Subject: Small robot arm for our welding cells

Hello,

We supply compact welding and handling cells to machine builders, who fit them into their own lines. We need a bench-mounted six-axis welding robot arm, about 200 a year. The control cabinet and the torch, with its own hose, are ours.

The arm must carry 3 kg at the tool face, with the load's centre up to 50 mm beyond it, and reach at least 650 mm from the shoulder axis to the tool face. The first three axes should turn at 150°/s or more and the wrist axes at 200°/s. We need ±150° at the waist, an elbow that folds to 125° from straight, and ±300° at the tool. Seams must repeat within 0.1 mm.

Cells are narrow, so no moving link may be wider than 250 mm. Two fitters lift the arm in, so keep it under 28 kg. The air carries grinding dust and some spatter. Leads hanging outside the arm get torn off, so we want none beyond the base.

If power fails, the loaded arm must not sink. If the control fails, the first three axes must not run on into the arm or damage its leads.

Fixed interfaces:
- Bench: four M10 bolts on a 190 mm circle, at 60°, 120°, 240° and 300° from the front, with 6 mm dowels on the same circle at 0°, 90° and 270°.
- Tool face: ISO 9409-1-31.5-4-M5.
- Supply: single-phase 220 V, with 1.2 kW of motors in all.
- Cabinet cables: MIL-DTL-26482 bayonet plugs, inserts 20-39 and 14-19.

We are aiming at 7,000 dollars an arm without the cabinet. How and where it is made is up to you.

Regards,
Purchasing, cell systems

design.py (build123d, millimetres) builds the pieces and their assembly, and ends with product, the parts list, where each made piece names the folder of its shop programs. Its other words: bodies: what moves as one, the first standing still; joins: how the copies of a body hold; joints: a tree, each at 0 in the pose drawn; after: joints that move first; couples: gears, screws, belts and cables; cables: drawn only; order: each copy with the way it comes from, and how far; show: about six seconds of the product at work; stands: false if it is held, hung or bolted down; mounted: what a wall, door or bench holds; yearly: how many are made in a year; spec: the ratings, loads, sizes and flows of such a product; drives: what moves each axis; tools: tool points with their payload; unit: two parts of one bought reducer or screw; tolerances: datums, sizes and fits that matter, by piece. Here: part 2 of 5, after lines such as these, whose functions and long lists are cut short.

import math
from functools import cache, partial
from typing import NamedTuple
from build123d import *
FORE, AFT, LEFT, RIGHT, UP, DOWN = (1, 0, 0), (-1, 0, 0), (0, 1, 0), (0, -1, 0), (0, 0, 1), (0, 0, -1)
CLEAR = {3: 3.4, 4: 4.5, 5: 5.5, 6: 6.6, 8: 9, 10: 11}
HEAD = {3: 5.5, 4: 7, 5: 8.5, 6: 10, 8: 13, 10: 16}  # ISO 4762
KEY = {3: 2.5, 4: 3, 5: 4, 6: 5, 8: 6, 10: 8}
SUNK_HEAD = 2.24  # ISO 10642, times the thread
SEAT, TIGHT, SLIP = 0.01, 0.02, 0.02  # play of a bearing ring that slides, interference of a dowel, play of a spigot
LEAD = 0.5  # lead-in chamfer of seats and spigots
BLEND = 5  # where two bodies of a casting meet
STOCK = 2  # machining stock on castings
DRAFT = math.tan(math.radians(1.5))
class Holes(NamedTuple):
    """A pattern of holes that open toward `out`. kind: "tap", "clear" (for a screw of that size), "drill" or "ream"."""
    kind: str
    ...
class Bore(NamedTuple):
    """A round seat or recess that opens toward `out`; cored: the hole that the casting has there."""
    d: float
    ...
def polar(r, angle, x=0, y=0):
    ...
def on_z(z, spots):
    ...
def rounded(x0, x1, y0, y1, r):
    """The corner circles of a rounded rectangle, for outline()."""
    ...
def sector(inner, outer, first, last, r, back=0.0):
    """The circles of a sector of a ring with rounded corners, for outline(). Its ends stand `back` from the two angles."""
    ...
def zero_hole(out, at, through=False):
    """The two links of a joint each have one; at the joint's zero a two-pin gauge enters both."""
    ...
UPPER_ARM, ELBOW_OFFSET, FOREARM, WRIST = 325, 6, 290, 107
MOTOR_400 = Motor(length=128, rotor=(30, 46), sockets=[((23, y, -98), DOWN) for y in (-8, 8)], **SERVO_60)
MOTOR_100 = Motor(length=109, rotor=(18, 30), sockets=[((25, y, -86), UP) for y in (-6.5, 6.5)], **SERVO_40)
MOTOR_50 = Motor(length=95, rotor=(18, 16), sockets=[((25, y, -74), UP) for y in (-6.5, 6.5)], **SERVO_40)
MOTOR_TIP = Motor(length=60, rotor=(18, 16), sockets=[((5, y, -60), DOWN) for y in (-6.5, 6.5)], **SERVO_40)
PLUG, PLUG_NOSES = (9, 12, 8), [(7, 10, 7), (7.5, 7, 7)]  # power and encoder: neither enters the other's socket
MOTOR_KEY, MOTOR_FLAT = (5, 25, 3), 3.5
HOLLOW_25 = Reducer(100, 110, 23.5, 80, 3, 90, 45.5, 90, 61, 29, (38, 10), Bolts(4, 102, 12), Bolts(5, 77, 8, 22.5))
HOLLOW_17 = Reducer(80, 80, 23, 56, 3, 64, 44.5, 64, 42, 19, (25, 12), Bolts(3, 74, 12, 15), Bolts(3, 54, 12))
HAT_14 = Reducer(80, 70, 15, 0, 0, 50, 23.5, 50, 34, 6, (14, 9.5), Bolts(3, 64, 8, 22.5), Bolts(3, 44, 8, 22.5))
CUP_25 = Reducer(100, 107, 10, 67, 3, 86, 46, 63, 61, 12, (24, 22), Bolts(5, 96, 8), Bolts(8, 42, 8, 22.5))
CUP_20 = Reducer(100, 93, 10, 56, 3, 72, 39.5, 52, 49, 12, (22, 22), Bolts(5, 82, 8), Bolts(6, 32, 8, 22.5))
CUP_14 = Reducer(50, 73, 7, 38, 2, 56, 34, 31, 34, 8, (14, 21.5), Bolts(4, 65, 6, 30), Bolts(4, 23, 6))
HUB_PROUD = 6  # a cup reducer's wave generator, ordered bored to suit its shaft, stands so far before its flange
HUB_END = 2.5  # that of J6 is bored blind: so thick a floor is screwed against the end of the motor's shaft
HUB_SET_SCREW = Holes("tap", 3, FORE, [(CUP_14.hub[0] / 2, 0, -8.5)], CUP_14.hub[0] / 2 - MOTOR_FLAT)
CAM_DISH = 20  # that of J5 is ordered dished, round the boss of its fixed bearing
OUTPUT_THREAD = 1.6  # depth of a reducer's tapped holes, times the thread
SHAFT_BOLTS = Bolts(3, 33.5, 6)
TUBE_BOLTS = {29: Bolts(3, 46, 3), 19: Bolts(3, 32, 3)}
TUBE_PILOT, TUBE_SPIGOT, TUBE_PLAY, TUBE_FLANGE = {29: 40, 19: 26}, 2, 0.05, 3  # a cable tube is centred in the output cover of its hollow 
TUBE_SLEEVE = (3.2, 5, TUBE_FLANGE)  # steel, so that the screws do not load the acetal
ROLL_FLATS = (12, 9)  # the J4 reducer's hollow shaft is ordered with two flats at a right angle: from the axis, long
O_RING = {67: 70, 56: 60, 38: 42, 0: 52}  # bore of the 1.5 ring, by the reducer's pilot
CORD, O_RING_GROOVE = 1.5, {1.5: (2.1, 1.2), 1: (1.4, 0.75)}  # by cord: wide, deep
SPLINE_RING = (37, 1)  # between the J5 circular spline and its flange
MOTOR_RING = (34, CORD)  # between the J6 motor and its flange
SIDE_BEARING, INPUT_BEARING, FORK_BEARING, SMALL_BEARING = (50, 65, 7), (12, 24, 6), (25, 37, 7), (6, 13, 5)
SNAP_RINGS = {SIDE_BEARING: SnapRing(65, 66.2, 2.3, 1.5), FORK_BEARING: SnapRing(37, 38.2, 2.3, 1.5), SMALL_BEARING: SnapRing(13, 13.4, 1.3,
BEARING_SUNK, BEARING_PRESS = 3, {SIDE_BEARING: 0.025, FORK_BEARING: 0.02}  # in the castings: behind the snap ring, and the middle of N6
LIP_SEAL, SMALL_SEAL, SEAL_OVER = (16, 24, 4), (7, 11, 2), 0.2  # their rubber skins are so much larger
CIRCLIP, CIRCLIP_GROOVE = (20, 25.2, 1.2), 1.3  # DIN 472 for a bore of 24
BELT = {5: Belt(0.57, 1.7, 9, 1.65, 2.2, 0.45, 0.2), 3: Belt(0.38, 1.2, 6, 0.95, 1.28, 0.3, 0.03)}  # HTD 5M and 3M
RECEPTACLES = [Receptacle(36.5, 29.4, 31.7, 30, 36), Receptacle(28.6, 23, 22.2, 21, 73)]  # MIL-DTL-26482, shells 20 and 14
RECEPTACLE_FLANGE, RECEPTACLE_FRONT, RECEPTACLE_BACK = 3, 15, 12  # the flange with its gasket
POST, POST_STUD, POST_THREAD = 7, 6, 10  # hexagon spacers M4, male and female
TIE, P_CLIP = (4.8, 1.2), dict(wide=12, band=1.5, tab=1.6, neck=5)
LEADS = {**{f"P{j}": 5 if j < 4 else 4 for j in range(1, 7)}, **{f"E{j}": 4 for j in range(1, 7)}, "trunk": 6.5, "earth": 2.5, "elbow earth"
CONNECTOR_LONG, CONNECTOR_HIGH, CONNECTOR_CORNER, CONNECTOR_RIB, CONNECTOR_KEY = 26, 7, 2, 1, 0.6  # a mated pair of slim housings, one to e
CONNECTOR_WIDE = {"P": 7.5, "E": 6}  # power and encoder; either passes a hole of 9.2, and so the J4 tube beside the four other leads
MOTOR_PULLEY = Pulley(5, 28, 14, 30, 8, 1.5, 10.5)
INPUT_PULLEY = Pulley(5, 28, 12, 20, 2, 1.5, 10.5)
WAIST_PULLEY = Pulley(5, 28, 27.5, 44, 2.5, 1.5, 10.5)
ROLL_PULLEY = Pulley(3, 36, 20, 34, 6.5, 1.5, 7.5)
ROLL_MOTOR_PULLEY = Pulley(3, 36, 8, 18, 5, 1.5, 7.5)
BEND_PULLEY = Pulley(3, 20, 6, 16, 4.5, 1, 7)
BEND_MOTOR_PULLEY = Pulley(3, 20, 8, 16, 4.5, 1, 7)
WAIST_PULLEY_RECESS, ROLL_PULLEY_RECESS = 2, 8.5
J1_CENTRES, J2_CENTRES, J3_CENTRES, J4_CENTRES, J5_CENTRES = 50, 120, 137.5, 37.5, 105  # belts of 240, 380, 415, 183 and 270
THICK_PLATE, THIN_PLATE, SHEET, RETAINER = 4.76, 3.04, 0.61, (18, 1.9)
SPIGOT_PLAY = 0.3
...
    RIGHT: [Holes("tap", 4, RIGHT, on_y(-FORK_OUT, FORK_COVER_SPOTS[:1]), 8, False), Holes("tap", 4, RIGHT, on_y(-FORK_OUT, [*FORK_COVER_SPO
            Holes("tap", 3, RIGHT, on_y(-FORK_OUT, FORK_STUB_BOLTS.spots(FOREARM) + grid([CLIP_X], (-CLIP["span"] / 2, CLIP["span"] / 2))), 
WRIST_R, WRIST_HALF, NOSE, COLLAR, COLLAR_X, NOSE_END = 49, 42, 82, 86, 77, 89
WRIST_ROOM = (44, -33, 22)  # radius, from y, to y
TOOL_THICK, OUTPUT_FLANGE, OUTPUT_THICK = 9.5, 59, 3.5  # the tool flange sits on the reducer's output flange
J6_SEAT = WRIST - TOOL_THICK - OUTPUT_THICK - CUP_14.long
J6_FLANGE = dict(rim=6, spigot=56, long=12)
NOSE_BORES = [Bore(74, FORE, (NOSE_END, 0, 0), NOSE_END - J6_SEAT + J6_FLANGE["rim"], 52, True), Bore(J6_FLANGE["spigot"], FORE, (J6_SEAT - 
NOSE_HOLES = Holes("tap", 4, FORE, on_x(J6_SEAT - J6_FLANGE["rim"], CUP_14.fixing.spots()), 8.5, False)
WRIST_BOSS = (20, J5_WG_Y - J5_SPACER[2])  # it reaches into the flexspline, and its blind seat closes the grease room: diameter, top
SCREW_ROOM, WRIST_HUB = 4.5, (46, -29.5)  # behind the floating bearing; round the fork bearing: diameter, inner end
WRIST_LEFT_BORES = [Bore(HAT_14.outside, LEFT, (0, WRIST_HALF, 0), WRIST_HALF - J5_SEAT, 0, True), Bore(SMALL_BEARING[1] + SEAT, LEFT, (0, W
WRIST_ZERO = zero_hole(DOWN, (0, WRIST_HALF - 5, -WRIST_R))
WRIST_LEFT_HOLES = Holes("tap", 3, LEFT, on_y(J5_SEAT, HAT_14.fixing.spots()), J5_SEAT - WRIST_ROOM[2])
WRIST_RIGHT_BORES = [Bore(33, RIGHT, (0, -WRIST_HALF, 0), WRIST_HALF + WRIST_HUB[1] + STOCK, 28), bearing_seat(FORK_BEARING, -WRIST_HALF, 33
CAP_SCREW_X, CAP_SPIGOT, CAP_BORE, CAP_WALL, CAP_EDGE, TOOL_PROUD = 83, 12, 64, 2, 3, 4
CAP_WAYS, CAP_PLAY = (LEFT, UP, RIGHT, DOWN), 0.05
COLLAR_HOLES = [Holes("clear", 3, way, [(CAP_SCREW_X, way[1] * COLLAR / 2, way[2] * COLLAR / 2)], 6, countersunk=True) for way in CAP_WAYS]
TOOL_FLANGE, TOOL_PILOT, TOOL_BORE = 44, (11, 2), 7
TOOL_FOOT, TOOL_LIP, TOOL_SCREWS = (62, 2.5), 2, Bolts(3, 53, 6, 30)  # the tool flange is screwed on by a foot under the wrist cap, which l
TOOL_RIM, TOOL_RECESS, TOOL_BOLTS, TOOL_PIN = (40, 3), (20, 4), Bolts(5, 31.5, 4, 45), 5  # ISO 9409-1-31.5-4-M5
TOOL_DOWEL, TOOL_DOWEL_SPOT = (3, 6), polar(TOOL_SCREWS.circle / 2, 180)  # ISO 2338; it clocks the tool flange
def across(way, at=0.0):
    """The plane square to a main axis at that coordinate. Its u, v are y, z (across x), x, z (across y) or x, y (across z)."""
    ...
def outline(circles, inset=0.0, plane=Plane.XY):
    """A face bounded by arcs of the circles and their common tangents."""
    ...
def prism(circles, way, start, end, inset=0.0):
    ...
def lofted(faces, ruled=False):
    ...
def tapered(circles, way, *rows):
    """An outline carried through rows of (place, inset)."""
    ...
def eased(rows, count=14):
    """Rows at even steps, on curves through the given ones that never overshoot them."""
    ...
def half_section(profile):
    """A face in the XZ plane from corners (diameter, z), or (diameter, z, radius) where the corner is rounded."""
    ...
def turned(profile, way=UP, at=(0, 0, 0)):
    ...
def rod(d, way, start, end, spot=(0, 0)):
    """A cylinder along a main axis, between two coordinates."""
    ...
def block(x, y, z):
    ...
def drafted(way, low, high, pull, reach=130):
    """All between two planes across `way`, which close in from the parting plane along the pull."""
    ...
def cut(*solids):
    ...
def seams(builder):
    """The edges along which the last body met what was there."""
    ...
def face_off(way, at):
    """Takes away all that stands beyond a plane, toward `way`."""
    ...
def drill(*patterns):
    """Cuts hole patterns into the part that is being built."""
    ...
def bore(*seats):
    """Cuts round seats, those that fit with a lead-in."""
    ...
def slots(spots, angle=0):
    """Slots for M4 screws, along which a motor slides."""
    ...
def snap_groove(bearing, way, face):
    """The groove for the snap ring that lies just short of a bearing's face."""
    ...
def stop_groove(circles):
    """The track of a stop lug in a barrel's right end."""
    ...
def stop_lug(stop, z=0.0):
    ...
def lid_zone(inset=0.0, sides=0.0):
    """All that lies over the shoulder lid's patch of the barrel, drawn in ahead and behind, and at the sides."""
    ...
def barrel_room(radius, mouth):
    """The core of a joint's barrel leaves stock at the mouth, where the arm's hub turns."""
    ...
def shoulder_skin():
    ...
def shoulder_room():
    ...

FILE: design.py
def make_shoulder():
    with BuildPart() as shoulder:
        add(shoulder_skin())
        cut(shoulder_room())
        face_off(DOWN, NECK_BOTTOM)
        face_off(LEFT, BARREL_HALF)
        cut(block((-70, 70), (-80, -BARREL_HALF), (-70, 70)), stop_groove(J2_GROOVE), prism(DOG_POCKET, UP, NECK_BOTTOM - 1, NECK_BOTTOM + DOG_THICK))
        cut(rod(J1_FLOOR_FACED, UP, J1_FACE + J1_FLOOR, J1_FACE + J1_FLOOR + 5))
        cut(*[rod(BOARD_PAD, UP, z, z + 5, (x, y)) for x, y, z in BOARD_HOLES.mouths])
        bore(*SHOULDER_BOTTOM_BORES, *SIDE_BORES, *J2_MOUTH, J2_RIM, J2_SEAT, J2_SPOTFACE)
        cut(snap_groove(SIDE_BEARING, LEFT, BEARING_SUNK - BARREL_HALF))
        drill(J1_HOLES, FLOOR_TAPS, DOG_TAPS, J2_HOLES, BOARD_HOLES, *LID_HOLES, *SHOULDER_ZEROS)
    return shoulder.solid()


def make_shoulder_lid():
    land, thick = SHOULDER_R - LID_DEEP, LID_DEEP + GASKET
    with BuildPart() as lid:
        add(rod(2 * (land + thick), LEFT, -70, 70) & lid_zone(LID_PLAY, LID_PLAY))
        cut(rod(2 * (land + GASKET), LEFT, -80, 80))
        add([turned([(0, -1), (LID_PAD, -1), (LID_PAD, 2 * GASKET), (0, 2 * GASKET)], holes.out, holes.mouths[0]) for holes in LID_HOLES])  # pads that set the gasket's squeeze
        cut(rod(2 * land, LEFT, -80, 80))
        drill(*[Holes("clear", 3, holes.out, [Vector(holes.mouths[0]) + Vector(holes.out) * thick], thick, countersunk=True) for holes in LID_HOLES])
    return lid.solid()


def make_lid_gasket():
    under = SHOULDER_R - LID_DEEP + GASKET
    with BuildPart() as gasket:
        add(rod(2 * under, LEFT, -70, 70) & lid_zone(1, 1))
        cut(rod(2 * (under - GASKET_FREE), LEFT, -80, 80), lid_zone(1 + GASKET_WIDE, 1 + GASKET_WIDE))
    return gasket.solid()


def hub_pocket(x, reducer):
    ring, top = reducer.fixing.circle - HUB_RIM, CHEEK_OUT + STOCK
    return turned([(HUB_BOSS, top), (HUB_BOSS + 2, HUB_FLOOR, 3), (ring - 2, HUB_FLOOR, 3), (ring, top)], at=(x, 0, 0))


@cache
def arm_skin():
    top = CHEEK_OUT + STOCK
    with BuildPart() as skin:
        add(tapered(ARM, UP, (CHEEK_IN, 0), (top, CHEEK_TAPER * 1.2)))
        add(tapered(BRIDGE, UP, (-CHEEK_IN - STOCK, BRIDGE_TAPER), (CHEEK_IN, 0)))
        for x, reducer in HUBS:  # the hubs reach into the barrels and carry the reducers
            add(turned([(0, CHEEK_IN), (reducer.outside, CHEEK_IN), (reducer.outside - 1.2, REDUCER_SEAT - STOCK), (0, REDUCER_SEAT - STOCK)], at=(x, 0, 0)))
            cut(hub_pocket(x, reducer))
            add(rod(HUB_BOSS, UP, top, HUB_TOP + STOCK, (x, 0)))
    return skin.solid()


@cache
def arm_room():
    low, high = BRIDGE_ROOM
    inset = lambda z: BRIDGE_WALL + BRIDGE_TAPER * (CHEEK_IN - z) / (2 * CHEEK_IN + STOCK)
    with BuildPart() as room:
        add(tapered(BRIDGE, UP, (low, inset(low)), (high, inset(high))))
        add(prism(BRIDGE, UP, -CHEEK_IN - STOCK, low, BRIDGE_FLANGE))
        add([prism(window, UP, high, CHEEK_OUT + STOCK, WINDOW_STOCK) for window in MOTOR_WINDOWS])
    return room.solid()


def make_upper_arm():
    with BuildPart() as arm:
        add(arm_skin())
        cut(arm_room())
        face_off(UP, HUB_TOP)
        cut(prism(ARM, UP, CHEEK_OUT, HUB_TOP, -5) - [rod(HUB_BOSS + 8, UP, CHEEK_OUT, HUB_TOP, (x, 0)) for x, reducer in HUBS])
        face_off(DOWN, -CHEEK_IN)
        cut(*[rod(reducer.outside + 1, UP, REDUCER_SEAT - 5, REDUCER_SEAT, (x, 0)) for x, reducer in HUBS])
        cut(*[prism(pocket, UP, MOTOR_SEAT, CHEEK_OUT + 1) for pocket in MOTOR_POCKETS], *[prism(window, UP, BRIDGE_ROOM[1] - 1, CHEEK_OUT) for window in MOTOR_WINDOWS])
        bore(*ARM_OUTER_BORES, *ARM_INNER_BORES)
        cut(*[rod(CIRCLIP[1], UP, OUTER_BEARING_Z - CIRCLIP_GROOVE, OUTER_BEARING_Z, (x, 0)) for x, reducer in HUBS])
        drill(ARM_HUB_HOLES, ARM_MOTOR_HOLES, ARM_COVER_HOLES, BRIDGE_HOLES, BRIDGE_DOWELS)
    return arm.solid()


@cache
def side_skin():
    low, high = -STOCK, SIDE_THICK + STOCK + 1
    with BuildPart() as skin:
        add(tapered(ARM, UP, (low, CHEEK_TAPER * 1.2), (high, -CHEEK_TAPER * 0.2)))
        cut(tapered(SIDE_WINDOW, UP, (low, 0), (high, 1)))
        for (x, _, radius), toward in zip(ARM, (0, 180)):
            inner, deep = SIDE_POCKET
            cut(turned([(0, low), (49, low), (48, high), (0, high)], at=(x, 0, 0)))
            pocket = half_section([(2 * inner, low), (2 * inner + 2, deep, 2), (2 * radius - 14, deep, 2), (2 * radius - 12, low)])
            cut(Solid.revolve(pocket, 300, Axis.Z).moved(Location((x, 0, 0), (0, 0, toward + 30))))
    return skin.solid()


def make_arm_side():
    with BuildPart() as side:
        add(side_skin())
        face_off(DOWN, 0)
        face_off(UP, SIDE_THICK)
        add([at * solid for j, at in SIDE_LUGS.items() for solid in stop_lug(STOPS[j], SIDE_THICK)])
        bore(*SIDE_BORES_OUTER)
        drill(SIDE_HOLES, SIDE_DOWELS, SIDE_STUB_HOLES, SIDE_TAPS, *SIDE_ZEROS)
    return side.solid()


def elbow_circles(half, top, bottom, upper, lower):
    """A section of the elbow housing; its sides lean in from the parting."""
    high, low = half - upper - max(top - upper, 8) * DRAFT, half - lower + (bottom + lower) * DRAFT
    waist = min(0, top - upper - 8)
    right = [(low, bottom + lower, lower), (half - 12, waist, 12), (high, top - upper, upper)]
    return right + [(-y, z, r) for y, z, r in reversed(right)]


@cache
def elbow_skin():
    end = BARREL_HALF + STOCK + ELBOW_R * DRAFT
    with BuildPart() as skin:
        loft([outline(elbow_circles(*row), 0, across(FORE, x)) for x, *row in eased(ELBOW_ROWS, 16)])
        add(drafted(FORE, ELBOW_ROWS[0][0] + 0.4, ELBOW_FRONT + STOCK + 1.7, UP), mode=Mode.INTERSECT)
        add(rod(2 * ELBOW_R, LEFT, -80, 80) & drafted(LEFT, -end, end, UP))
        fillet(seams(skin), BLEND)
    return skin.solid()


def elbow_web():
    """The wall that carries the J3 hub. Its rib stands on the side away from the reducer."""
    with BuildPart() as web:
        add(block((-90, 20), J3_WEB, (-70, 70)))
        add(block((-J3_RIB_WIDE / 2, J3_RIB_WIDE / 2), (J3_WEB[1] - J3_RIB_THICK, J3_WEB[0]), (J3_RIB_FOOT, 70)))
        fillet(web.edges(Select.LAST).filter_by(Axis.Z), J3_RIB_BLEND)
    return web.solid()


@cache
def elbow_room():
    tail = ELBOW_ROWS[0][0] + ELBOW_WALL + 1.5
    rows = [(tail, 48.6, 22, -50.4, 19, 12), (-64, 50.3, 33, -53.5, 27, 13), *ELBOW_ROWS[3:]]
    with BuildPart() as room:
        loft([outline(elbow_circles(*row), ELBOW_WALL, across(FORE, x)) for x, *row in eased(rows, 12)])
        add(barrel_room(ELBOW_BORE, J3_MOUTH[0]))
        add(rod(SIDE_BORES[0].cored, RIGHT, -75, -BARREL_END))
        cut(elbow_web(), rod(J3_HUB, LEFT, J3_SPOTFACE.mouth[1], J3_RIM.mouth[1]))  # web and J3 hub
        cut(*[prism([(y, z, 5), (y * 1.2, z * 1.2, 7)], FORE, ELBOW_FRONT - 14, 70) for y, z in J4_FLANGE_SPOTS + J4_DOWEL_SPOTS])
    return room.part


def make_elbow():
    with BuildPart() as elbow:
        add(elbow_skin())
        cut(elbow_room())
        face_off(FORE, ELBOW_FRONT)
        face_off(LEFT, BARREL_HALF)
        face_off(RIGHT, -BARREL_HALF)
        cut(stop_groove(J3_GROOVE))
        bore(*SIDE_BORES, *J3_MOUTH, J3_RIM, J3_SEAT, J3_SPOTFACE)
        cut(snap_groove(SIDE_BEARING, LEFT, BEARING_SUNK - BARREL_HALF))
        drill(J3_HOLES, ELBOW_HOLES, ELBOW_DOWELS, ELBOW_ZERO)
    return elbow.solid()


def fork_body(wall=0.0):
    """The forearm's crowned body, wider than its side faces."""
    return tapered(FORK, LEFT, (-58, wall + CROWN * 0.25), (0, wall - CROWN), (58, wall + CROWN * 0.25))


@cache
def forearm_skin():
    (root, small), (blend, large) = ROOT
    side = FORK_OUT + STOCK + FORK[0][2] * DRAFT
    with BuildPart() as skin:
        add(fork_body() & drafted(LEFT, -side, side, UP))
        add(turned([(0, root - 5), (2 * small - 0.6, root - 5), (2 * large - 2, blend), (0, blend)], FORE) & drafted(FORE, root - STOCK - 1.3, 400, UP))
        fillet(seams(skin), BLEND)
        for way in (1, -1):  # the gap of the fork widens from the parting
            cut(lofted([outline(rounded(THROAT, 400, -FORK_IN, FORK_IN, 5), -z * DRAFT, across(UP, way * z)) for z in (0, 70)], True))
    return skin.solid()


@cache
def forearm_room():
    with BuildPart() as room:
        add(fork_body(FORK_WALL) & block((0, THROAT - FORK_WALL - 1), (-FORK_IN, FORK_IN), (-70, 70)))
        add(rod(ROOT_BORE, FORE, ROOT[0][0] - 5, 135))
        cut(block((J4_FACE, J4_FACE + 5), (-60, 60), (-70, 70)), rod(J4_HUB, FORE, J4_RIM.mouth[0], J4_FACE + J4_WALL + STOCK))  # web and J4 hub
        cut(*[rod(12, LEFT, way * (FORK_IN - 6), way * 60, FORK_COVER_SPOTS[0]) for way in (1, -1)])
        cut(block((J5_MOTOR_X - 27, THROAT), (J5_MOTOR_SEAT - 8, 60), (-36, 36)))  # pad for the J5 motor plate
        add([rod(ROOT_BORES[0].cored, FORE, 100, 130), rod(THROAT_HOLE, FORE, THROAT - 15, THROAT + 1)])
        add([prism(FORK_WINDOWS[LEFT], LEFT, 30, 57), prism(FORK_WINDOWS[RIGHT], RIGHT, -57, -30)])
    return room.solid()


def make_forearm():
    with BuildPart() as forearm:
        add(forearm_skin())
        cut(forearm_room())
        face_off(AFT, ROOT[0][0])
        face_off(LEFT, FORK_OUT)
        face_off(RIGHT, -FORK_OUT)
        cut(prism(J5_POCKET, LEFT, J5_MOTOR_SEAT, 60), rod(J4_WALL_FACED, FORE, J4_FACE + J4_WALL, J4_FACE + J4_WALL + 5))
        bore(J4_RIM, *ROOT_BORES, *FORK_BORES.values())
        drill(J4_HOLES, *FORK_HOLES[LEFT], *FORK_HOLES[RIGHT], *FOREARM_ZEROS)
    return forearm.solid()


@cache
def wrist_skin():
    end = WRIST_HALF + STOCK + WRIST_R * DRAFT
    with BuildPart() as skin:
        add(rod(2 * WRIST_R, LEFT, -60, 60) & drafted(LEFT, -end, end, UP))
        add(turned([(0, 0), (NOSE, 0), (NOSE, COLLAR_X - 3), (COLLAR, COLLAR_X), (COLLAR, 99), (0, 99)], FORE) & drafted(FORE, -9, NOSE_END + STOCK + 1.2, UP))
        fillet(seams(skin), BLEND - 1)
    return skin.solid()


@cache
def wrist_room():
    radius, right, left = WRIST_ROOM
    ring, floor = 39, J6_SEAT - J6_FLANGE["rim"] + STOCK
    with BuildPart() as room:
        add(rod(2 * radius, LEFT, right, left) & block((-60, ring), (-60, 60), (-60, 60)))
        add(turned([(0, 20), (NOSE_BORES[1].cored, 20), (NOSE_BORES[1].cored, floor), (70, floor), (70, 95), (0, 95)], FORE) - block((0, 37), (left, 60), (-60, 60)))
        cut(rod(WRIST_HUB[0], RIGHT, right, WRIST_HUB[1]))
        add(rod(WRIST_RIGHT_BORES[0].cored, RIGHT, -50, WRIST_HUB[1]))
        add(rod(HAT_14.outside - 2 * STOCK, LEFT, J5_SEAT + STOCK, 50) - rod(WRIST_BOSS[0] + 2 * STOCK, LEFT, J5_SEAT, WRIST_BOSS[1] + STOCK))
    return room.part


def make_wrist():
    with BuildPart() as wrist:
        add(wrist_skin())
        cut(wrist_room())
        face_off(FORE, NOSE_END)
        cut(block((-60, 60), (WRIST_HALF, 60), (-60, 60)), block((-60, 60), (-60, -WRIST_HALF), (-60, 60)))
        bore(*NOSE_BORES, WRIST_LEFT_BORES[0], *WRIST_RIGHT_BORES)
        add(rod(WRIST_BOSS[0], LEFT, J5_SEAT, WRIST_BOSS[1]))
        bore(WRIST_LEFT_BORES[1])
        cut(snap_groove(FORK_BEARING, LEFT, BEARING_SUNK - WRIST_HALF))
        drill(NOSE_HOLES, WRIST_LEFT_HOLES, *COLLAR_HOLES, WRIST_ZERO)
    return wrist.solid()


# ---------------------------------------------------------------- covers and gaskets


def dome_rows(dome):
    """A cover's outside as rows (z, inset); z = 0 is the face that its pillars stand on."""
    return [(z - dome[0][0] + GASKET, inset) for z, inset in eased(dome, 9)]


def screw_sink(top, spot):
    return turned([(0, top), (SINK[0] + 0.4, top), (SINK[0], top - SINK[1]), (0, top - SINK[1])], at=(*spot, 0))

def make_cover(circles, dome, spots, slim=False):
    rows, inner = dome_rows(dome), []
    top = rows[-1][0]
    for k, (z, inset) in enumerate(rows):
        (z0, i0), (z1, i1) = rows[max(k - 1, 0)], rows[min(k + 1, len(rows) - 1)]
        slope = math.atan2(i1 - i0, z1 - z0)
        inner.append((z - COVER_WALL * math.sin(slope), inset + COVER_WALL * math.cos(slope)))
    inner[-1] = (top - COVER_WALL, inner[-1][1])
    floor = top - SINK[1]
    shank = [(SLIM_PILLAR[0], 0), (SLIM_PILLAR[1], floor - COVER_WALL), (PILLAR[1] - 0.3, floor - 1)] if slim else [(PILLAR[0], 0)]
    with BuildPart() as cover:
        loft([outline(circles, inset, across(UP, z)) for z, inset in rows])
        cut(tapered(circles, UP, *inner))
        for spot in spots:  # pillars that take the screws' load
            add(turned([(0, 0), *shank, (PILLAR[1], top - 1.5), (0, top - 1.5)], at=(*spot, 0)))
            cut(screw_sink(top, spot), turned([(0, 0), (CLEAR[4] + 0.5, 0), (CLEAR[4], top - SINK[1]), (0, top - SINK[1])], at=(*spot, 0)))
    return cover.solid()


@cache
def make_left_arm_cover():
    return make_cover(ARM, ARM_DOME, ARM_COVER_SPOTS)


def make_right_arm_cover():
    with BuildPart() as cover:
        add(make_left_arm_cover())
        mirror(about=Plane.XZ, mode=Mode.REPLACE)
    return cover.solid()


def make_forearm_cover():
    return make_cover(FORK, FORK_DOME, FORK_COVER_SPOTS, slim=True)


def make_gasket(circles, inset):
    with BuildPart() as gasket:
        extrude(outline(circles, inset), GASKET_FREE, dir=UP)
        extrude(outline(circles, inset + GASKET_WIDE), GASKET_FREE, dir=UP, mode=Mode.SUBTRACT)
    return gasket.solid()


def make_arm_gasket():
    return make_gasket(ARM, ARM_DOME[0][1])


def make_forearm_gasket():
    return make_gasket(FORK, FORK_DOME[0][1])


FELT_RINGS = {j: (reducer.outside + 0.5, mouth[1].d - 1, FELT) for j, reducer, mouth in ((2, CUP_25, J2_MOUTH), (3, CUP_20, J3_MOUTH))}


def make_buffer(j):
    """A collar of polyurethane, 95 Shore A, stretched over its lug's post."""
    stop = STOPS[j]
    with BuildPart() as buffer:
        add(tapered(stop.collar, UP, (0, 0), (BUFFER_HIGH, BUFFER_TAPER)))
        cut(tapered(stop.post, UP, (0, BUFFER_STRETCH), (BUFFER_HIGH, BUFFER_STRETCH + BUFFER_TAPER)))
    return buffer.solid()


# ---------------------------------------------------------------- plates


class Plate(NamedTuple):
    circles: list
    thick: float
    rounds: list = []
    slots: list = []
    holes: list = []


def motor_plate(circles, thick, motor, at, spots, angle=0, turn=0):
    return Plate(circles, thick, [(*at, motor.spigot + SPIGOT_PLAY)], slots(spots, angle), [Holes("tap", motor.bolts.size, UP, on_z(thick, motor.bolts._replace(start=motor.bolts.start + turn).spots(*at)), thick)])


J4_BELT_ANGLE = math.degrees(math.atan2(J4_MOTOR[1] - ELBOW_OFFSET, J4_MOTOR[0]))
PLATES = {
    "j1": motor_plate(J1_PLATE, THICK_PLATE, MOTOR_400, (-J1_CENTRES, 0), J1_SPACER_SPOTS),
    "arm": motor_plate(ARM_PLATE, THICK_PLATE, MOTOR_400, (0, 0), ARM_PLATE_SPOTS),
    "j4": motor_plate(J4_PLATE, THICK_PLATE, MOTOR_100, J4_MOTOR, J4_SPACER_SPOTS, J4_BELT_ANGLE, 90),
    "j5": motor_plate(J5_PLATE, THICK_PLATE, MOTOR_50, (0, 0), J5_PLATE_SPOTS),
    "bottom": Plate(BOTTOM_PLATE, THIN_PLATE, holes=[Holes("clear", 3, DOWN, on_z(0, BOTTOM_SPOTS), THIN_PLATE, countersunk=True)]),
    "connector": Plate(CONNECTOR_PLATE, THIN_PLATE, [(0, r.high, r.back + 0.4) for r in RECEPTACLES] + [(*s, CLEAR[4]) for s in CONNECTOR_SPOTS],
                       holes=[Holes("tap", 3, UP, on_z(THIN_PLATE, [s for r in RECEPTACLES for s in r.spots(r.high)]), THIN_PLATE)]),
}


def make_plate(name):
    sizes = PLATES[name]
    with BuildPart() as plate:
        extrude(outline(sizes.circles), sizes.thick, dir=UP)
        for x, y, d in sizes.rounds:
            with Locations((x, y)):
                Hole(d / 2)
        for slot in sizes.slots:
            extrude(outline(slot), sizes.thick, dir=UP, mode=Mode.SUBTRACT)
        drill(*sizes.holes)
    return plate.solid()


def make_retainer():
    with BuildPart() as retainer:
        with BuildSketch():
            Circle(RETAINER[0] / 2)
            Circle(CLEAR[4] / 2, mode=Mode.SUBTRACT)
        extrude(amount=RETAINER[1])
    return retainer.solid()


def make_saddle(wide, high, long, ear, span, screw):
    """A rigid saddle over a row of connectors, bent with an inner radius of one thickness."""
    half, t = wide / 2, SHEET
    right = [(half + t + ear, 0), (half + t + ear, t), (half + t, t), (half + t, high + t)]
    under = [(half, high), (half, 0)]
    with BuildPart() as saddle:
        with BuildSketch(Plane.YZ) as section:
            Polygon(*right, *[(-y, z) for y, z in right[::-1]], *[(-y, z) for y, z in under[::-1]], *under, align=None)
            for y, z, radius in ((half + t, t, t), (half + t, high + t, 2 * t), (half, high, t), (half, 0, 2 * t)):
                fillet([v for v in section.vertices() if math.dist((abs(v.X), v.Y), (y, z)) < 0.01], radius)
        extrude(amount=long / 2, both=True)
        with Locations((0, span / 2), (0, -span / 2)):
            Hole(CLEAR[screw] / 2)
    return saddle.solid()


def make_bracket(link):
    """Bent with an inner radius of one thickness, and drilled after."""
    sizes = BRACKETS[link]
    t, inner, top = sizes.thick, sizes.reach, sizes.high + BRACKET_END
    with BuildPart() as bracket:
        with BuildSketch(Plane.XZ) as section:
            Polygon((-BRACKET_END, 0), (inner + t, 0), (inner + t, top), (inner, top), (inner, t), (-BRACKET_END, t), align=None)
            for x, z, radius in ((inner, t, t), (inner + t, 0, 2 * t)):
                fillet([v for v in section.vertices() if math.dist((v.X, v.Y), (x, z)) < 0.01], radius)
        extrude(amount=BRACKET_WIDE / 2, both=True)
        drill(*sizes.holes)
    return bracket.solid()


def make_board():
    with BuildPart() as board:
        with BuildSketch():
            RectangleRounded(*BOARD[:2], BOARD_CORNER)
            with Locations(*BOARD_SPOTS):
                Circle(1.6, mode=Mode.SUBTRACT)
            with Locations(*HOLDER_PEGS):
                Circle(HOLDER_PEG / 2, mode=Mode.SUBTRACT)
        extrude(amount=BOARD[2])
    return board.solid()


# ---------------------------------------------------------------- milled pieces


def make_j4_flange():
    with BuildPart() as flange:
        extrude(outline(elbow_circles(*ELBOW_SECTION)), J4_THICK, dir=UP)
        bore(*J4_FLANGE_BORES, J4_SHAFT_RELIEF)
        drill(*J4_FLANGE_HOLES, *J4_FLANGE_BACK_HOLES, J4_FLANGE_ZERO)
    return flange.solid()


STOP_BLOCK_HOLES = Holes("clear", 6, UP, on_z(STOP_BLOCK[2], [(y, 0) for y, z in STOP_SPOTS]), STOP_BLOCK[2], countersunk=True)
DOG_SOLE = rounded(*DOG[:2], -DOG[2], DOG[2], DOG[3])
DOG_HOLES = Holes("clear", 6, UP, on_z(0, DOG_SPOTS), DOG_THICK, countersunk=True)


def make_stop_block():
    """The J1 stop at the front of the waist: the dog's buffer meets its lug either way."""
    with BuildPart() as stop:
        with BuildSketch():
            RectangleRounded(*STOP_BLOCK[:2], STOP_CORNER)
        extrude(amount=STOP_BLOCK[2])
        with BuildSketch():
            Rectangle(STOP_LUG[0], STOP_BLOCK[1])
        extrude(amount=STOP_LUG[1])
        with BuildSketch():
            Circle((STOP_SPIGOT[0] - 2 * SLIP) / 2)
        extrude(amount=-STOP_SPIGOT[1])
        drill(STOP_BLOCK_HOLES)
    return stop.solid()


def make_stop_dog():
    """The lug under the back of the shoulder; its origin lies on J1, and its sole is let into the neck."""
    with BuildPart() as dog:
        extrude(outline(DOG_SOLE), DOG_THICK, dir=DOWN)
        add(stop_lug(STOPS[1]))
        drill(DOG_HOLES)
    return dog.solid()


# ---------------------------------------------------------------- turned pieces


class Turning(NamedTuple):
    """Outside and bore as corners (diameter, z), with z rising; no bore: solid."""
    outside: list
    inside: list = []
    holes: list = []


def stepped(start, *steps, lead=LEAD, hole=False):
    """Corners of a row of steps (diameter, end) from z = start, every proud edge chamfered."""
    sign, corners = -1 if hole else 1, []
    for k, (d, end) in enumerate(steps):
        begin = steps[k - 1][1] if k else start
        proud = [n < 0 or n == len(steps) or sign * (d - steps[n][0]) > 2 * lead + 0.4 for n in (k - 1, k + 1)]
        corners += [(d - sign * 2 * lead, begin), (d, begin + lead)] if proud[0] else [(d, begin)]
        corners += [(d, end - lead), (d - sign * 2 * lead, end)] if proud[1] else [(d, end)]
    return corners


def shaft(start, *steps, lead=LEAD):
    return stepped(start, *steps, lead=lead)


def hole(start, *steps, lead=0.3):
    return stepped(start, *steps, lead=lead, hole=True)


def pulley_blank(p, recess=(), holes=()):
    steps = [*([recess] if recess else []), (p.bore, p.long)]
    return Turning(shaft(0, (p.hub, p.hub_long), (p.flange, p.hub_long + p.rim), (p.outside, p.long), lead=0.3), hole(0, *steps), list(holes))


def set_screw_hole(p, size, floor, out=FORE):
    return Holes("tap", size, out, [(out[0] * p.hub / 2, out[1] * p.hub / 2, p.hub_long / 2 + 0.2)], p.hub / 2 - floor)


def guide_tube(reducer, long):
    bolts, outside = TUBE_BOLTS[reducer.bore], min(reducer.bore - 1.5, 26)
    return Turning(shaft(-long, (outside, -TUBE_SPIGOT), (TUBE_PILOT[reducer.bore] - TUBE_PLAY, 0), (bolts.circle + 8, TUBE_FLANGE), lead=0.3), hole(-long, (outside - 3, TUBE_FLANGE), lead=LEAD),
                   [Holes("ream", TUBE_SLEEVE[1] - TIGHT, UP, on_z(TUBE_FLANGE, bolts.spots()), TUBE_FLANGE)])


def stub(sizes, bearing, reach, holes):
    """A hollow trunnion on which its bearing slides, so that the reducer alone sets the joint along its axis. z = 0 under its flange, `reach` to the face of the bearing."""
    return Turning(shaft(-reach - bearing[2], (bearing[0] - SEAT, BEARING_FLOAT - reach), (sizes["pilot"] - SLIP, 0), (sizes["flange"], sizes["thick"])), hole(-reach - bearing[2], (sizes["bore"], sizes["thick"]), lead=LEAD), [holes])


def spacer(long):
    return Turning(shaft(0, (15, long), lead=0.3), hole(0, (12.2, long)))


BEARING_FLOAT = 1.5
WG_END = REDUCER_SEAT + HUB_PROUD  # the input shaft's z = 0 is its shoulder at the wave generator
INPUT_ENDS = (0.5 - CUP_25.hub[1], PULLEY_Z + INPUT_PULLEY.long - 0.5 - WG_END)
INPUT_KEYS = (-CUP_25.hub[1] / 2, PULLEY_Z + INPUT_PULLEY.long / 2 - WG_END)
J5_PULLEY_Y = FORK_OUT + J5_FLANGE["high"] + 1 + BEND_PULLEY.long
# The screw in the J5 shaft's inner end draws bearing, spacer, wave generator, spacer and bearing against its collar, on which the seal runs.
J5_STACK = WRIST_BOSS[1] - SMALL_BEARING[2] - J5_WG_Y
J5_ENDS, J5_COLLAR = (J5_STACK + 0.5, J5_PULLEY_Y - J5_WG_Y), (J5_BEARING_Y + SMALL_BEARING[2] - J5_WG_Y, J5_PULLEY_Y - BEND_PULLEY.long - J5_WG_Y)
J5_SHAFT_FLAT = (2.5, 6)
J5_FLANGE_SEATS = [Bore(HAT_14.output + SLIP, DOWN, (0, 0, -J5_FLANGE["deep"]), J5_FLANGE["deep"] + J5_FACE - FORK_OUT),
                   Bore(SMALL_BEARING[1] + SEAT, DOWN, (0, 0, -J5_FLANGE["nose"]), J5_FLANGE["nose"] + J5_BEARING_Y + SMALL_BEARING[2] - FORK_OUT)]
TURNINGS = {
    "motor_pulley": pulley_blank(MOTOR_PULLEY, holes=[set_screw_hole(MOTOR_PULLEY, 4, 7)]),
    "input_pulley": pulley_blank(INPUT_PULLEY),
    "waist_pulley": pulley_blank(WAIST_PULLEY, (HOLLOW_25.hub[0] + SLIP, WAIST_PULLEY_RECESS), [Holes("clear", 3, UP, on_z(WAIST_PULLEY.long, SHAFT_BOLTS.spots()), WAIST_PULLEY.long - WAIST_PULLEY_RECESS)]),
    "roll_pulley": pulley_blank(ROLL_PULLEY, (HOLLOW_17.hub[0], ROLL_PULLEY_RECESS), [set_screw_hole(ROLL_PULLEY, 3, ROLL_FLATS[0], out) for out in (FORE, LEFT)]),
    "roll_motor_pulley": pulley_blank(ROLL_MOTOR_PULLEY, holes=[set_screw_hole(ROLL_MOTOR_PULLEY, 3, 3.5)]),
    "bend_pulley": pulley_blank(BEND_PULLEY, holes=[set_screw_hole(BEND_PULLEY, 3, 2.5)]),
    "bend_motor_pulley": pulley_blank(BEND_MOTOR_PULLEY, holes=[set_screw_hole(BEND_MOTOR_PULLEY, 3, 3.5)]),
    "input_shaft": Turning(shaft(INPUT_ENDS[0], (CUP_25.bore - 0.01, 0), (LIP_SEAL[0], INNER_BEARING_Z - WG_END), (INPUT_BEARING[0], INPUT_ENDS[1])),
                           holes=[Holes("tap", 4, way, [(0, 0, z)], 9, False) for way, z in zip((DOWN, UP), INPUT_ENDS)]),
    "j5_shaft": Turning(shaft(J5_ENDS[0], (SMALL_BEARING[0], J5_COLLAR[0]), (SMALL_SEAL[0], J5_COLLAR[1]), (BEND_PULLEY.bore - SLIP, J5_ENDS[1]), lead=0.3), holes=[Holes("tap", 3, DOWN, [(0, 0, J5_ENDS[0])], 6.5, False)]),
    "j5_spacer": Turning(shaft(0, J5_SPACER[1:], lead=0.2), hole(0, J5_SPACER[::2], lead=0.1)),
    "j5_retainer": Turning(shaft(0, J5_RETAINER, lead=0.2), [(CLEAR[3], 0), (CLEAR[3], J5_RETAINER[1] - (3 * SUNK_HEAD - CLEAR[3]) / 2), (3 * SUNK_HEAD, J5_RETAINER[1])]),
    "bearing_spacer": spacer(OUTER_BEARING_Z - INNER_BEARING_Z - INPUT_BEARING[2]),
    "pulley_spacer": spacer(PULLEY_Z - LIP_Z),
    "j1_tube": guide_tube(HOLLOW_25, 74),
    "j4_tube": guide_tube(HOLLOW_17, 66),
    "arm_stub": stub(STUB, SIDE_BEARING, CHEEK_OUT - STUB["thick"] - BARREL_HALF + BEARING_SUNK, Holes("clear", 3, UP, on_z(STUB["thick"], STUB_BOLTS.spots()), STUB["thick"], countersunk=True)),
    "fork_stub": stub(FORK_STUB, FORK_BEARING, FORK_OUT - WRIST_HALF + BEARING_SUNK, Holes("clear", 3, UP, on_z(FORK_STUB["thick"], FORK_STUB_BOLTS.spots()), FORK_STUB["thick"], countersunk=True)),
    "j5_flange": Turning(shaft(-J5_FLANGE["deep"], (J5_FLANGE["pilot"] - SLIP, 0), (J5_FLANGE["rim"], J5_FLANGE["thick"]), (J5_FLANGE["boss"], J5_FLANGE["high"])),
                         hole(-J5_FLANGE["deep"], (J5_FLANGE_SEATS[0].d, J5_FACE - FORK_OUT), (J5_FLANGE_SEATS[1].d, J5_BEARING_Y + SMALL_BEARING[2] - FORK_OUT), (SMALL_SEAL[1], J5_FLANGE["high"])),
                         [Holes("clear", 3, UP, on_z(J5_FLANGE["thick"], J5_FLANGE_BOLTS.spots()), J5_FLANGE["thick"]),
                          Holes("clear", 3, UP, on_z(J5_FLANGE["thick"], HAT_14.driving.spots()), FORK_OUT + J5_FLANGE["thick"] - J5_FACE, counterbore=(6, 3.2))]),
    "j6_flange": Turning(shaft(-J6_FLANGE["long"], (J6_FLANGE["spigot"] - SLIP, -J6_FLANGE["rim"]), (CUP_14.outside, 0)),
                         hole(-J6_FLANGE["long"], (MOTOR_TIP.spigot + SLIP, -CUP_14.pilot_high - 0.5), (CUP_14.pilot + SLIP, 0)),
                         [Holes("clear", 4, DOWN, on_z(-J6_FLANGE["rim"], CUP_14.fixing.spots()), J6_FLANGE["rim"]), Holes("tap", 4, DOWN, on_z(-J6_FLANGE["long"], MOTOR_TIP.bolts.spots()), 8.2, False)]),
    "wrist_cap": Turning([*shaft(-CAP_SPIGOT, (NOSE_BORES[0].d - CAP_PLAY, 0), (COLLAR, 9))[:-2], (COLLAR, WRIST - TOOL_PROUD - NOSE_END, CAP_EDGE), (COLLAR - 4 * CAP_EDGE, WRIST - TOOL_PROUD - NOSE_END)],
                         hole(-CAP_SPIGOT, (CAP_BORE, WRIST - TOOL_PROUD - CAP_WALL - NOSE_END), (TOOL_FLANGE + 1, WRIST - TOOL_PROUD - NOSE_END)),
                         [Holes("tap", 3, (y, z, 0), [(y * NOSE_BORES[0].d / 2, z * NOSE_BORES[0].d / 2, CAP_SCREW_X - NOSE_END)], (NOSE_BORES[0].d - CAP_BORE) / 2) for _, y, z in CAP_WAYS] + [zero_hole(RIGHT, (0, -COLLAR / 2, 6))]),
    "output_flange": Turning(shaft(-TOOL_PILOT[1], (TOOL_PILOT[0] - SLIP, 0), (OUTPUT_FLANGE - SLIP, OUTPUT_THICK), lead=0.3), hole(-TOOL_PILOT[1], (TOOL_BORE, OUTPUT_THICK)),
                             [Holes("clear", 4, UP, on_z(OUTPUT_THICK, CUP_14.driving.spots()), OUTPUT_THICK, countersunk=True), Holes("tap", 3, UP, on_z(OUTPUT_THICK, TOOL_SCREWS.spots()), OUTPUT_THICK),
                              Holes("ream", TOOL_DOWEL[0] - TIGHT, UP, on_z(OUTPUT_THICK, [TOOL_DOWEL_SPOT]), OUTPUT_THICK)]),
    "tool_flange": Turning(shaft(-TOOL_LIP, TOOL_FOOT, (TOOL_FLANGE, TOOL_THICK - TOOL_RIM[1]), (TOOL_RIM[0], TOOL_THICK), lead=0.3),
                           hole(-TOOL_LIP, (OUTPUT_FLANGE, 0), (TOOL_BORE, TOOL_THICK - TOOL_RECESS[1]), (TOOL_RECESS[0], TOOL_THICK)),
                           [Holes("tap", 5, UP, on_z(TOOL_THICK, TOOL_BOLTS.spots()), TOOL_THICK), Holes("ream", TOOL_PIN, UP, [(0, TOOL_BOLTS.circle / 2, TOOL_THICK)], TOOL_THICK),
                            Holes("ream", TOOL_DOWEL[0] + SLIP, UP, on_z(TOOL_FOOT[1], [TOOL_DOWEL_SPOT]), TOOL_FOOT[1]), Holes("clear", 3, UP, on_z(TOOL_FOOT[1], TOOL_SCREWS.spots()), TOOL_FOOT[1], countersunk=True)]),
}


def make_turning(name):
    sizes = TURNINGS[name]
    inside = sizes.inside or [(0, sizes.outside[0][1]), (0, sizes.outside[-1][1])]
    with BuildPart() as piece:
        revolve(half_section(sizes.outside + inside[::-1]), Axis.Z)
        drill(*sizes.holes)
    return piece.solid()


def groove_circles(p):
    """One tooth gap on +x: a round root, flanks that open, and rounded tips."""
    belt, rim = BELT[p.pitch], p.outside / 2
    side = belt.root + belt.tip + belt.flare
    tip, beyond = math.sqrt((rim - belt.tip + 0.03) ** 2 - side ** 2), rim + belt.root + 0.1
    return [(rim - belt.deep + belt.root, 0, belt.root), (tip, -side, -belt.tip), (beyond, -side, belt.root), (beyond, side, belt.root), (tip, side, -belt.tip)]


def make_pulley(name, p):
    with BuildPart() as pulley:
        add(make_turning(name))
        with PolarLocations(0, p.teeth):
            cut(prism(groove_circles(p), UP, p.long - p.wide, p.long + 1))
        if p.pitch == 5 and p.bore in KEYWAY:
            wide, reach = KEYWAY[p.bore]
            cut(block((0, reach), (-wide / 2, wide / 2), (-1, p.long + 1)))
    return pulley.solid()


def key_shape(key, d, z, high):
    """A round-ended key on the +x side of a shaft, from the floor of its seat."""
    wide, long, deep = key
    return prism([(0, z - (long - wide) / 2, wide / 2), (0, z + (long - wide) / 2, wide / 2)], FORE, d / 2 - deep, d / 2 - deep + high)


def make_input_shaft():
    with BuildPart() as piece:
        add(make_turning("input_shaft"))
        cut(*[key_shape(INPUT_KEY, INPUT_BEARING[0], z, 5) for z in INPUT_KEYS])
    return piece.solid()


def make_j5_flange():
    """It holds the J5 shaft's fixed bearing between a shoulder and a snap ring, in a boss that reaches into the wave generator's dish."""
    seat, nose = J5_FLANGE_SEATS[1], -J5_FLANGE["nose"]
    with BuildPart() as flange:
        add(make_turning("j5_flange"))
        cut(rod(J5_FLANGE["relief"], UP, nose, 0))
        add(turned([(J5_FLANGE["boss"], 0), (J5_FLANGE["boss"], nose), *hole(nose, (seat.d, 0))[:2], (seat.d, 0)]))
        cut(snap_groove(SMALL_BEARING, UP, J5_BEARING_Y - FORK_OUT))
    return flange.solid()


def make_j6_flange():
    """The motor closes the reducer's grease room: its face bears on an O-ring."""
    with BuildPart() as flange:
        add(make_turning("j6_flange"))
        cut(o_ring_groove(*MOTOR_RING, -J6_FLANGE["long"], DOWN))
    return flange.solid()


def make_j5_shaft():
    end = J5_ENDS[1]
    with BuildPart() as piece:
        add(make_turning("j5_shaft"))
        cut(key_shape(SMALL_KEY, SMALL_BEARING[0], HAT_14.hub[1] / 2, 5), block((J5_SHAFT_FLAT[0], 5), (-5, 5), (end - J5_SHAFT_FLAT[1], end + 1)))
    return piece.solid()


# ---------------------------------------------------------------- bought parts


def make_ring(inside, outside, wide, broken=None):
    with BuildPart() as ring:
        with BuildSketch():
            Circle(outside / 2)
            Circle(inside / 2, mode=Mode.SUBTRACT)
        extrude(amount=wide)
        if broken:
            chamfer([edge for edge in ring.edges().filter_by(GeomType.CIRCLE) if abs(2 * edge.radius - broken) < 0.01], 0.3)
    return ring.solid()


def bearing_split(d, outside):
    return round(d + 0.32 * (outside - d), 1)


def make_inner_ring(d, outside, wide):
    return make_ring(d, bearing_split(d, outside), wide, d)


def make_outer_ring(d, outside, wide):
    return make_ring(bearing_split(d, outside) + 0.6, outside, wide, outside)


def hex_socket(key, top, deep):
    return Solid.extrude(Face(Wire.make_polygon(on_z(top - deep, [polar(key / math.sqrt(3), 60 * k) for k in range(6)]))), (0, 0, deep + 1))


@cache
def make_screw(size, long, head="cap"):
    tip, top = [(size, 0.12 * size - long), (0.76 * size, -long), (0, -long)], {"cap": size, "sunk": 0, "set": 0}[head]
    rim = {"cap": [(HEAD[size] - 0.2 * size, size), (HEAD[size], 0.9 * size), (HEAD[size], 0), (size, 0)], "sunk": [(SUNK_HEAD * size, 0), (size, -0.62 * size)], "set": [(size, 0)]}[head]
    with BuildPart() as screw:
        revolve(half_section([(0, top), *rim, *tip]), Axis.Z)
        cut(hex_socket({"cap": KEY[size], "sunk": 0.5 * size + 0.5, "set": 0.5 * size}[head], top, 0.5 * size))
    return screw.solid()


def make_dowel(d, long):
    with BuildPart() as dowel:
        revolve(half_section([(0, 0), *shaft(0, (d, long), lead=0.1 * d), (0, long)]), Axis.Z)
    return dowel.solid()


def make_key(key, d):
    with BuildPart() as piece:
        add(key_shape(key, d, 0, key[0]))
    return piece.solid()


def make_o_ring(d, cord=CORD):
    with BuildPart() as ring:
        Torus((d + cord) / 2, cord / 2)
    return ring.solid()


def o_ring_groove(d, cord=CORD, z=0.0, out=UP):
    middle, (wide, deep) = d + cord, O_RING_GROOVE[cord]
    return turned([(middle - wide, 1), (middle + wide, 1), (middle + wide, -deep), (middle - wide, -deep)], out, (0, 0, z))


def make_lip_seal(d, outside, wide):
    """Its open side, at z = 0, faces the grease."""
    skin, outside = 0.3 * wide, outside + SEAL_OVER
    with BuildPart() as seal:
        revolve(half_section([(outside, 0), (outside, wide), (d + 0.4 * wide, wide), (d, skin), (d, 0.2 * wide), (d + 0.6 * wide, 0.2 * wide), (d + 0.75 * wide, wide - skin), (outside - 2 * skin, wide - skin), (outside - 2 * skin, 0)]), Axis.Z)
    return seal.solid()


def make_liner(bore, outside, flange, thick, long):
    with BuildPart() as liner:
        revolve(half_section([*shaft(thick - long, (outside + 2 * TIGHT, 0), (flange, thick), lead=0.2), (bore, thick, 0.7), (bore, thick - long, 0.5)]), Axis.Z)
    return liner.solid()


def make_circlip():
    inside, outside, thick = CIRCLIP
    eyes = [polar(inside / 2 + 0.3, a) for a in (-28, 28)]
    with BuildPart() as circlip:
        add([prism(sector(inside / 2, outside / 2, 16, 344, 0.5), UP, 0, thick), *[rod(4, UP, 0, thick, eye) for eye in eyes]])
        cut(*[rod(2, UP, 0, thick, eye) for eye in eyes])
    return circlip.solid()


def make_snap_ring(bearing):
    """z = 0 is the face that the bearing lies on."""
    sizes = SNAP_RINGS[bearing]
    with BuildPart() as ring:
        add(prism(sector(sizes.groove / 2 - sizes.wide, sizes.groove / 2, 12, 348, 0.3), UP, -sizes.thick, 0))
    return ring.solid()


def socket_place(motor, k):
    at, way = motor.sockets[k]
    return Plane(at, x_dir=FORE, z_dir=way).location


def rotor_profile(motor, play=0.0):
    d, long = motor.rotor
    front = -motor.flange - 8
    return [(motor.shaft + play, front + play), (d + play, front + play), (d + play, front - long - play), (0, front - long - play)]


def make_motor(motor):
    """A servo motor's case, with brake and encoder; z = 0 is the flange's face."""
    half, step = motor.frame / 2, motor.cap - motor.length
    with BuildPart() as case:
        with BuildSketch():
            RectangleRounded(motor.frame, motor.frame, motor.corner)
        extrude(amount=-motor.flange)
        with BuildSketch(Plane.XY.offset(-motor.flange)):
            Rectangle(motor.frame, motor.frame)
            Circle(half * 1.14, mode=Mode.INTERSECT)
            with Locations(*motor.bolts.spots()):
                Circle(HEAD[motor.bolts.size] / 2 + 0.6, mode=Mode.SUBTRACT)
        extrude(amount=step + motor.flange)
        add([rod(motor.spigot, UP, 0, motor.spigot_high), rod(motor.frame * 0.9 - 1, UP, -motor.length, step)])
        for k, ((x, y, z), way) in enumerate(motor.sockets):
            if way == UP:
                add(block((half - 4, x + PLUG[0] / 2), (y - PLUG[1] / 2, y + PLUG[1] / 2), (z - 10, z)))
            elif motor is not MOTOR_TIP:
                cut(block((x - 6, half), (-half, half), (-motor.length, z)))
            cut(block(*[(TIGHT - v / 2, v / 2 - TIGHT) for v in PLUG_NOSES[k][:2]], (-PLUG_NOSES[k][2], 0)).moved(socket_place(motor, k)))
        cut(turned([(0, motor.spigot_high), (motor.shaft + 0.2, motor.spigot_high), *rotor_profile(motor, 0.2)]))
        drill(Holes("clear", motor.bolts.size, UP, on_z(0, motor.bolts.spots()), motor.flange), *[TIP_BACK_HOLES] * (motor is MOTOR_TIP))
    return case.solid()


def make_motor_shaft(motor):
    end = motor.shaft_long
    with BuildPart() as rotor:
        revolve(half_section([(0, end), (motor.shaft - 1, end), (motor.shaft, end - LEAD), *rotor_profile(motor)]), Axis.Z)
        if motor.frame == 60:
            add(key_shape(MOTOR_KEY, motor.shaft, end - 1 - MOTOR_KEY[1] / 2, MOTOR_KEY[0]))
        else:
            cut(block((MOTOR_FLAT, 5), (-5, 5), (HUB_PROUD if motor is MOTOR_TIP else motor.spigot_high + 1, end + 1)))
        if motor is MOTOR_TIP:
            drill(TIP_SHAFT_HOLE)
    return rotor.solid()


TIP_SHAFT_HOLE = Holes("tap", 4, UP, [(0, 0, MOTOR_TIP.shaft_long)], 8, False)
TIP_BACK_HOLES = Holes("tap", 4, DOWN, on_z(-MOTOR_TIP.length, [(-13, 0), (-7, 10)]), 8, False)  # for the harness bracket and the earth lug


def make_plug(nose):
    with BuildPart() as plug:
        Box(*PLUG, align=(Align.CENTER, Align.CENTER, Align.MIN))
        Box(*nose, align=(Align.CENTER, Align.CENTER, Align.MAX))
    return plug.solid()


def output_holes(r):
    holes = [Holes("tap", r.driving.size, DOWN, on_z(-r.long, r.driving.spots()), OUTPUT_THREAD * r.driving.size + 2, False)]
    if r.bore in TUBE_BOLTS:
        holes.append(Holes("tap", 3, DOWN, on_z(-r.long, TUBE_BOLTS[r.bore].spots()), 6, False))
    return holes


def fixing_holes(r):
    return Holes("tap" if r in (CUP_25, CUP_20) else "clear", r.fixing.size, UP, on_z(0, r.fixing.spots()), r.flange)

def cup_race(r, play=0.0):
    """The crossed-roller bearing and the flexspline's cup, from the output face in."""
    middle, floor = 10 - r.long, 2.2 * r.driving.size + 2 - r.long
    return [(r.output + play, middle - 5), (r.output + 10 + play, middle), (r.output + play, middle + 5), (r.output + play, max(floor, middle + 6) - play), (r.spline + play, max(floor, middle + 6) + 0.5 - play)]


def make_cup_housing(r):
    """Circular spline and outer ring of a cup-type reducer."""
    with BuildPart() as housing:
        revolve(half_section([(r.spline + 0.4, r.pilot_high), (r.pilot - 2 * LEAD, r.pilot_high), (r.pilot, r.pilot_high - LEAD), (r.pilot, 0), (r.outside, 0), (r.outside, -r.flange), (r.body, -r.flange), (r.body, 3.5 - r.long), (r.output + 0.4, 3.5 - r.long), *cup_race(r, 0.4)]), Axis.Z)
        cut(o_ring_groove(O_RING[r.pilot]))
        drill(fixing_holes(r))
    return housing.solid()


def make_cup_output(r):
    """Output flange, inner ring and flexspline of a cup-type reducer."""
    race = cup_race(r)
    floor = race[-1][1] + 1
    with BuildPart() as output:
        revolve(half_section([(0, 3 - r.long), (TOOL_PILOT[0], 3 - r.long), (TOOL_PILOT[0], LEAD - r.long), (TOOL_PILOT[0] + 2 * LEAD, -r.long), (r.output - 2 * LEAD, -r.long), (r.output, LEAD - r.long), *race, (r.spline, 1.5), (r.spline - 1.6, 1.5), (r.spline - 1.6, floor), (12, floor), (12, floor - 4), (0, floor - 4)]), Axis.Z)
        drill(*output_holes(r))
    return output.solid()


def make_wave_generator(r, top, cam):
    """Hub, cam and thin bearing; the hub ends at z = top, and the cam lies between the two z of `cam`."""
    (hub, long), d = r.hub, r.spline - 1.9
    with BuildPart() as generator:
        add([rod(hub, UP, top - long, top), rod(d, UP, *cam)])
        cut(turned([(0, top), (r.bore + 2 * LEAD, top), (r.bore, top - LEAD), (0, top - LEAD)]))
        if r is HAT_14:
            cut(rod(CAM_DISH, UP, cam[0], top - long))
        if r is CUP_14:
            cut(rod(r.bore, UP, top - long + HUB_END, top), rod(CLEAR[4], UP, top - long, top))
            drill(HUB_SET_SCREW)
        else:
            wide, reach = KEYWAY[r.bore]
            cut(rod(r.bore, UP, -50, 50), block((0, reach), (-wide / 2, wide / 2), (-50, 50)))
    return generator.solid()


def hat_race(r, play=0.0):
    ring = r.fixing.circle - r.fixing.size - 9
    return [(r.body + play, -r.flange), (r.body + play, -r.flange + 2), (ring + 6 + play, -r.flange * 0.62), (ring - 2 + play, -r.flange * 0.36), (ring - 2 + play, play - 4)]


def make_hat_housing(r):
    """Outer ring and hat-shaped flexspline of a hat-type reducer; a hollow unit has a cover with the input bearing."""
    end = 8 - r.long if r.pilot else 1 - r.long
    cover = [(r.spline - 1.6, -2), (r.hub[0] + 0.4, -2), (r.hub[0] + 0.4, r.pilot_high), (r.pilot, r.pilot_high), (r.pilot, 0)] if r.pilot else [(r.spline - 1.6, 0)]
    with BuildPart() as housing:
        revolve(half_section([*cover, (r.outside, 0), (r.outside, -r.flange), *hat_race(r, 0.4), (r.spline, -3.6), (r.spline, end), (r.spline - 1.6, end)]), Axis.Z)
        if not r.pilot:
            cut(o_ring_groove(O_RING[r.pilot]))
        drill(fixing_holes(r))
    return housing.solid()


def make_hat_output(r):
    """Circular spline and inner ring of a hat-type reducer."""
    cover = [(r.spline + 0.4, 7.6 - r.long), (r.hub[0] + 0.4, 7.6 - r.long), (r.hub[0] + 0.4, -r.long)] if r.pilot else [(r.spline + 0.4, -r.long)]
    with BuildPart() as output:
        revolve(half_section([(r.body - 2 * LEAD, -r.long), (r.body, LEAD - r.long), *hat_race(r), (r.spline + 0.4, -4), *cover]), Axis.Z)
        if r.pilot:
            bore(Bore(TUBE_PILOT[r.bore], DOWN, (0, 0, -r.long), TUBE_SPIGOT + LEAD))
        else:
            cut(o_ring_groove(*SPLINE_RING, -r.long, DOWN))
        drill(*output_holes(r))
    return output.solid()


HOLLOW_SHAFT_HOLES = Holes("tap", 3, UP, on_z(HOLLOW_25.hub[1], SHAFT_BOLTS.spots()), 9, False)


def make_hollow_input(r):
    """The hollow input shaft with its wave generator."""
    end = TUBE_SPIGOT + 1 - r.long
    with BuildPart() as piece:
        add([turned([(0, end), *shaft(end, r.hub), (0, r.hub[1])]), rod(r.spline - 1.9, UP, 9 - r.long, 18 - r.long)])
        cut(rod(r.bore, UP, -60, 60))
        if r is HOLLOW_25:
            drill(HOLLOW_SHAFT_HOLES)
        else:
            cut(*[Rot(0, 0, a) * block((ROLL_FLATS[0], 20), (-9, 9), (r.hub[1] - ROLL_FLATS[1], 20)) for a in (0, 90)])
    return piece.solid()


def make_belt(p, centres):
    """The belt's back, round two equal pulleys; its teeth lie in their grooves."""
    belt, wheels = BELT[p.pitch], [(0, 0, p.outside / 2), (centres, 0, p.outside / 2)]
    with BuildPart() as band:
        add(prism(wheels, UP, -belt.wide / 2, belt.wide / 2, -belt.back))
        cut(prism(wheels, UP, -belt.wide, belt.wide))
    return band.solid()


def make_receptacle(r):
    with BuildPart() as receptacle:
        with BuildSketch():
            RectangleRounded(r.flange, r.flange, 3)
        extrude(amount=RECEPTACLE_FLANGE)
        add([rod(r.shell, UP, 0, RECEPTACLE_FRONT), rod(r.back, UP, -RECEPTACLE_BACK, 0)])
        cut(rod(r.shell - 3, UP, 6, RECEPTACLE_FRONT) - block((r.shell / 2 - 3, r.shell), (-1, 1), (0, 30)))
        drill(Holes("clear", 3, UP, on_z(RECEPTACLE_FLANGE, r.spots()), RECEPTACLE_FLANGE))
    return receptacle.solid()


def post_hole(long):
    return Holes("tap", 4, UP, [(0, 0, long)], POST_THREAD, False)


def make_post(long):
    with BuildPart() as post:
        with BuildSketch():
            RegularPolygon(POST / 2, 6, major_radius=False)
        extrude(amount=long)
        add(rod(4, UP, -POST_STUD, 0))
        drill(post_hole(long))
    return post.solid()


def make_tie(held):
    """A cable tie round circles, with its head on the -x side of the first."""
    (wide, thick), back = TIE, held[0][0] - held[0][2]
    with BuildPart() as tie:
        add([prism(held, UP, 0, wide, -thick), block((back - 4, back), (-2.5, 2.5), (-0.5, wide + 0.5))])
        cut(prism(held, UP, -2, wide + 2))
    return tie.solid()


J5_LEADS = {"earth": (15.5, -18.5), "P6": (20.5, -15), "P5": (25, -6.5), "E5": (25, 6.5), "E6": (20.5, 15)}  # where they lie on the J5 motor


def make_motor_tie():
    """Round the J5 motor and the leads on its back."""
    return make_tie([(0, 0, 0.57 * MOTOR_50.frame), *[(*spot, LEADS[lead] / 2) for lead, spot in J5_LEADS.items()]])


def clip_middle(bundle):
    """The middle of a P-clip's loop; its screw is at the origin, and the leads run along y."""
    return bundle / 2 + P_CLIP["band"] + P_CLIP["neck"], 0, bundle / 2 + P_CLIP["band"]


def make_p_clip(bundle):
    (x, _, z), half = clip_middle(bundle), P_CLIP["wide"] / 2
    with BuildPart() as clip:
        add([rod(2 * z, LEFT, -half, half, (x, z)), block((-P_CLIP["neck"], x), (-half, half), (0, P_CLIP["tab"]))])
        cut(rod(bundle, LEFT, -half, half, (x, z)), rod(CLEAR[4], UP, 0, P_CLIP["tab"]))
    return clip.solid()


def make_connector(lead):
    """A mated pair of housings. Its saddle lies between two ribs, and its keyway lies by its axis."""
    half, high, long = CONNECTOR_WIDE[lead[0]] / 2, CONNECTOR_HIGH, CONNECTOR_LONG / 2
    flat, key = half - CONNECTOR_CORNER, (int(lead[1]) - 5) * CONNECTOR_KEY
    with BuildPart() as connector:
        add(prism(rounded(-half, half, 0, high, CONNECTOR_CORNER), FORE, -long, long))
        add([block(sorted((side * (SADDLE_LONG / 2 + 0.1), side * (SADDLE_LONG / 2 + 2))), (-flat, flat), (high, high + CONNECTOR_RIB)) for side in (1, -1)])
        cut(block((-long, long), (key - CONNECTOR_KEY / 2, key + CONNECTOR_KEY / 2), (0, CONNECTOR_KEY)))
    return connector.solid()
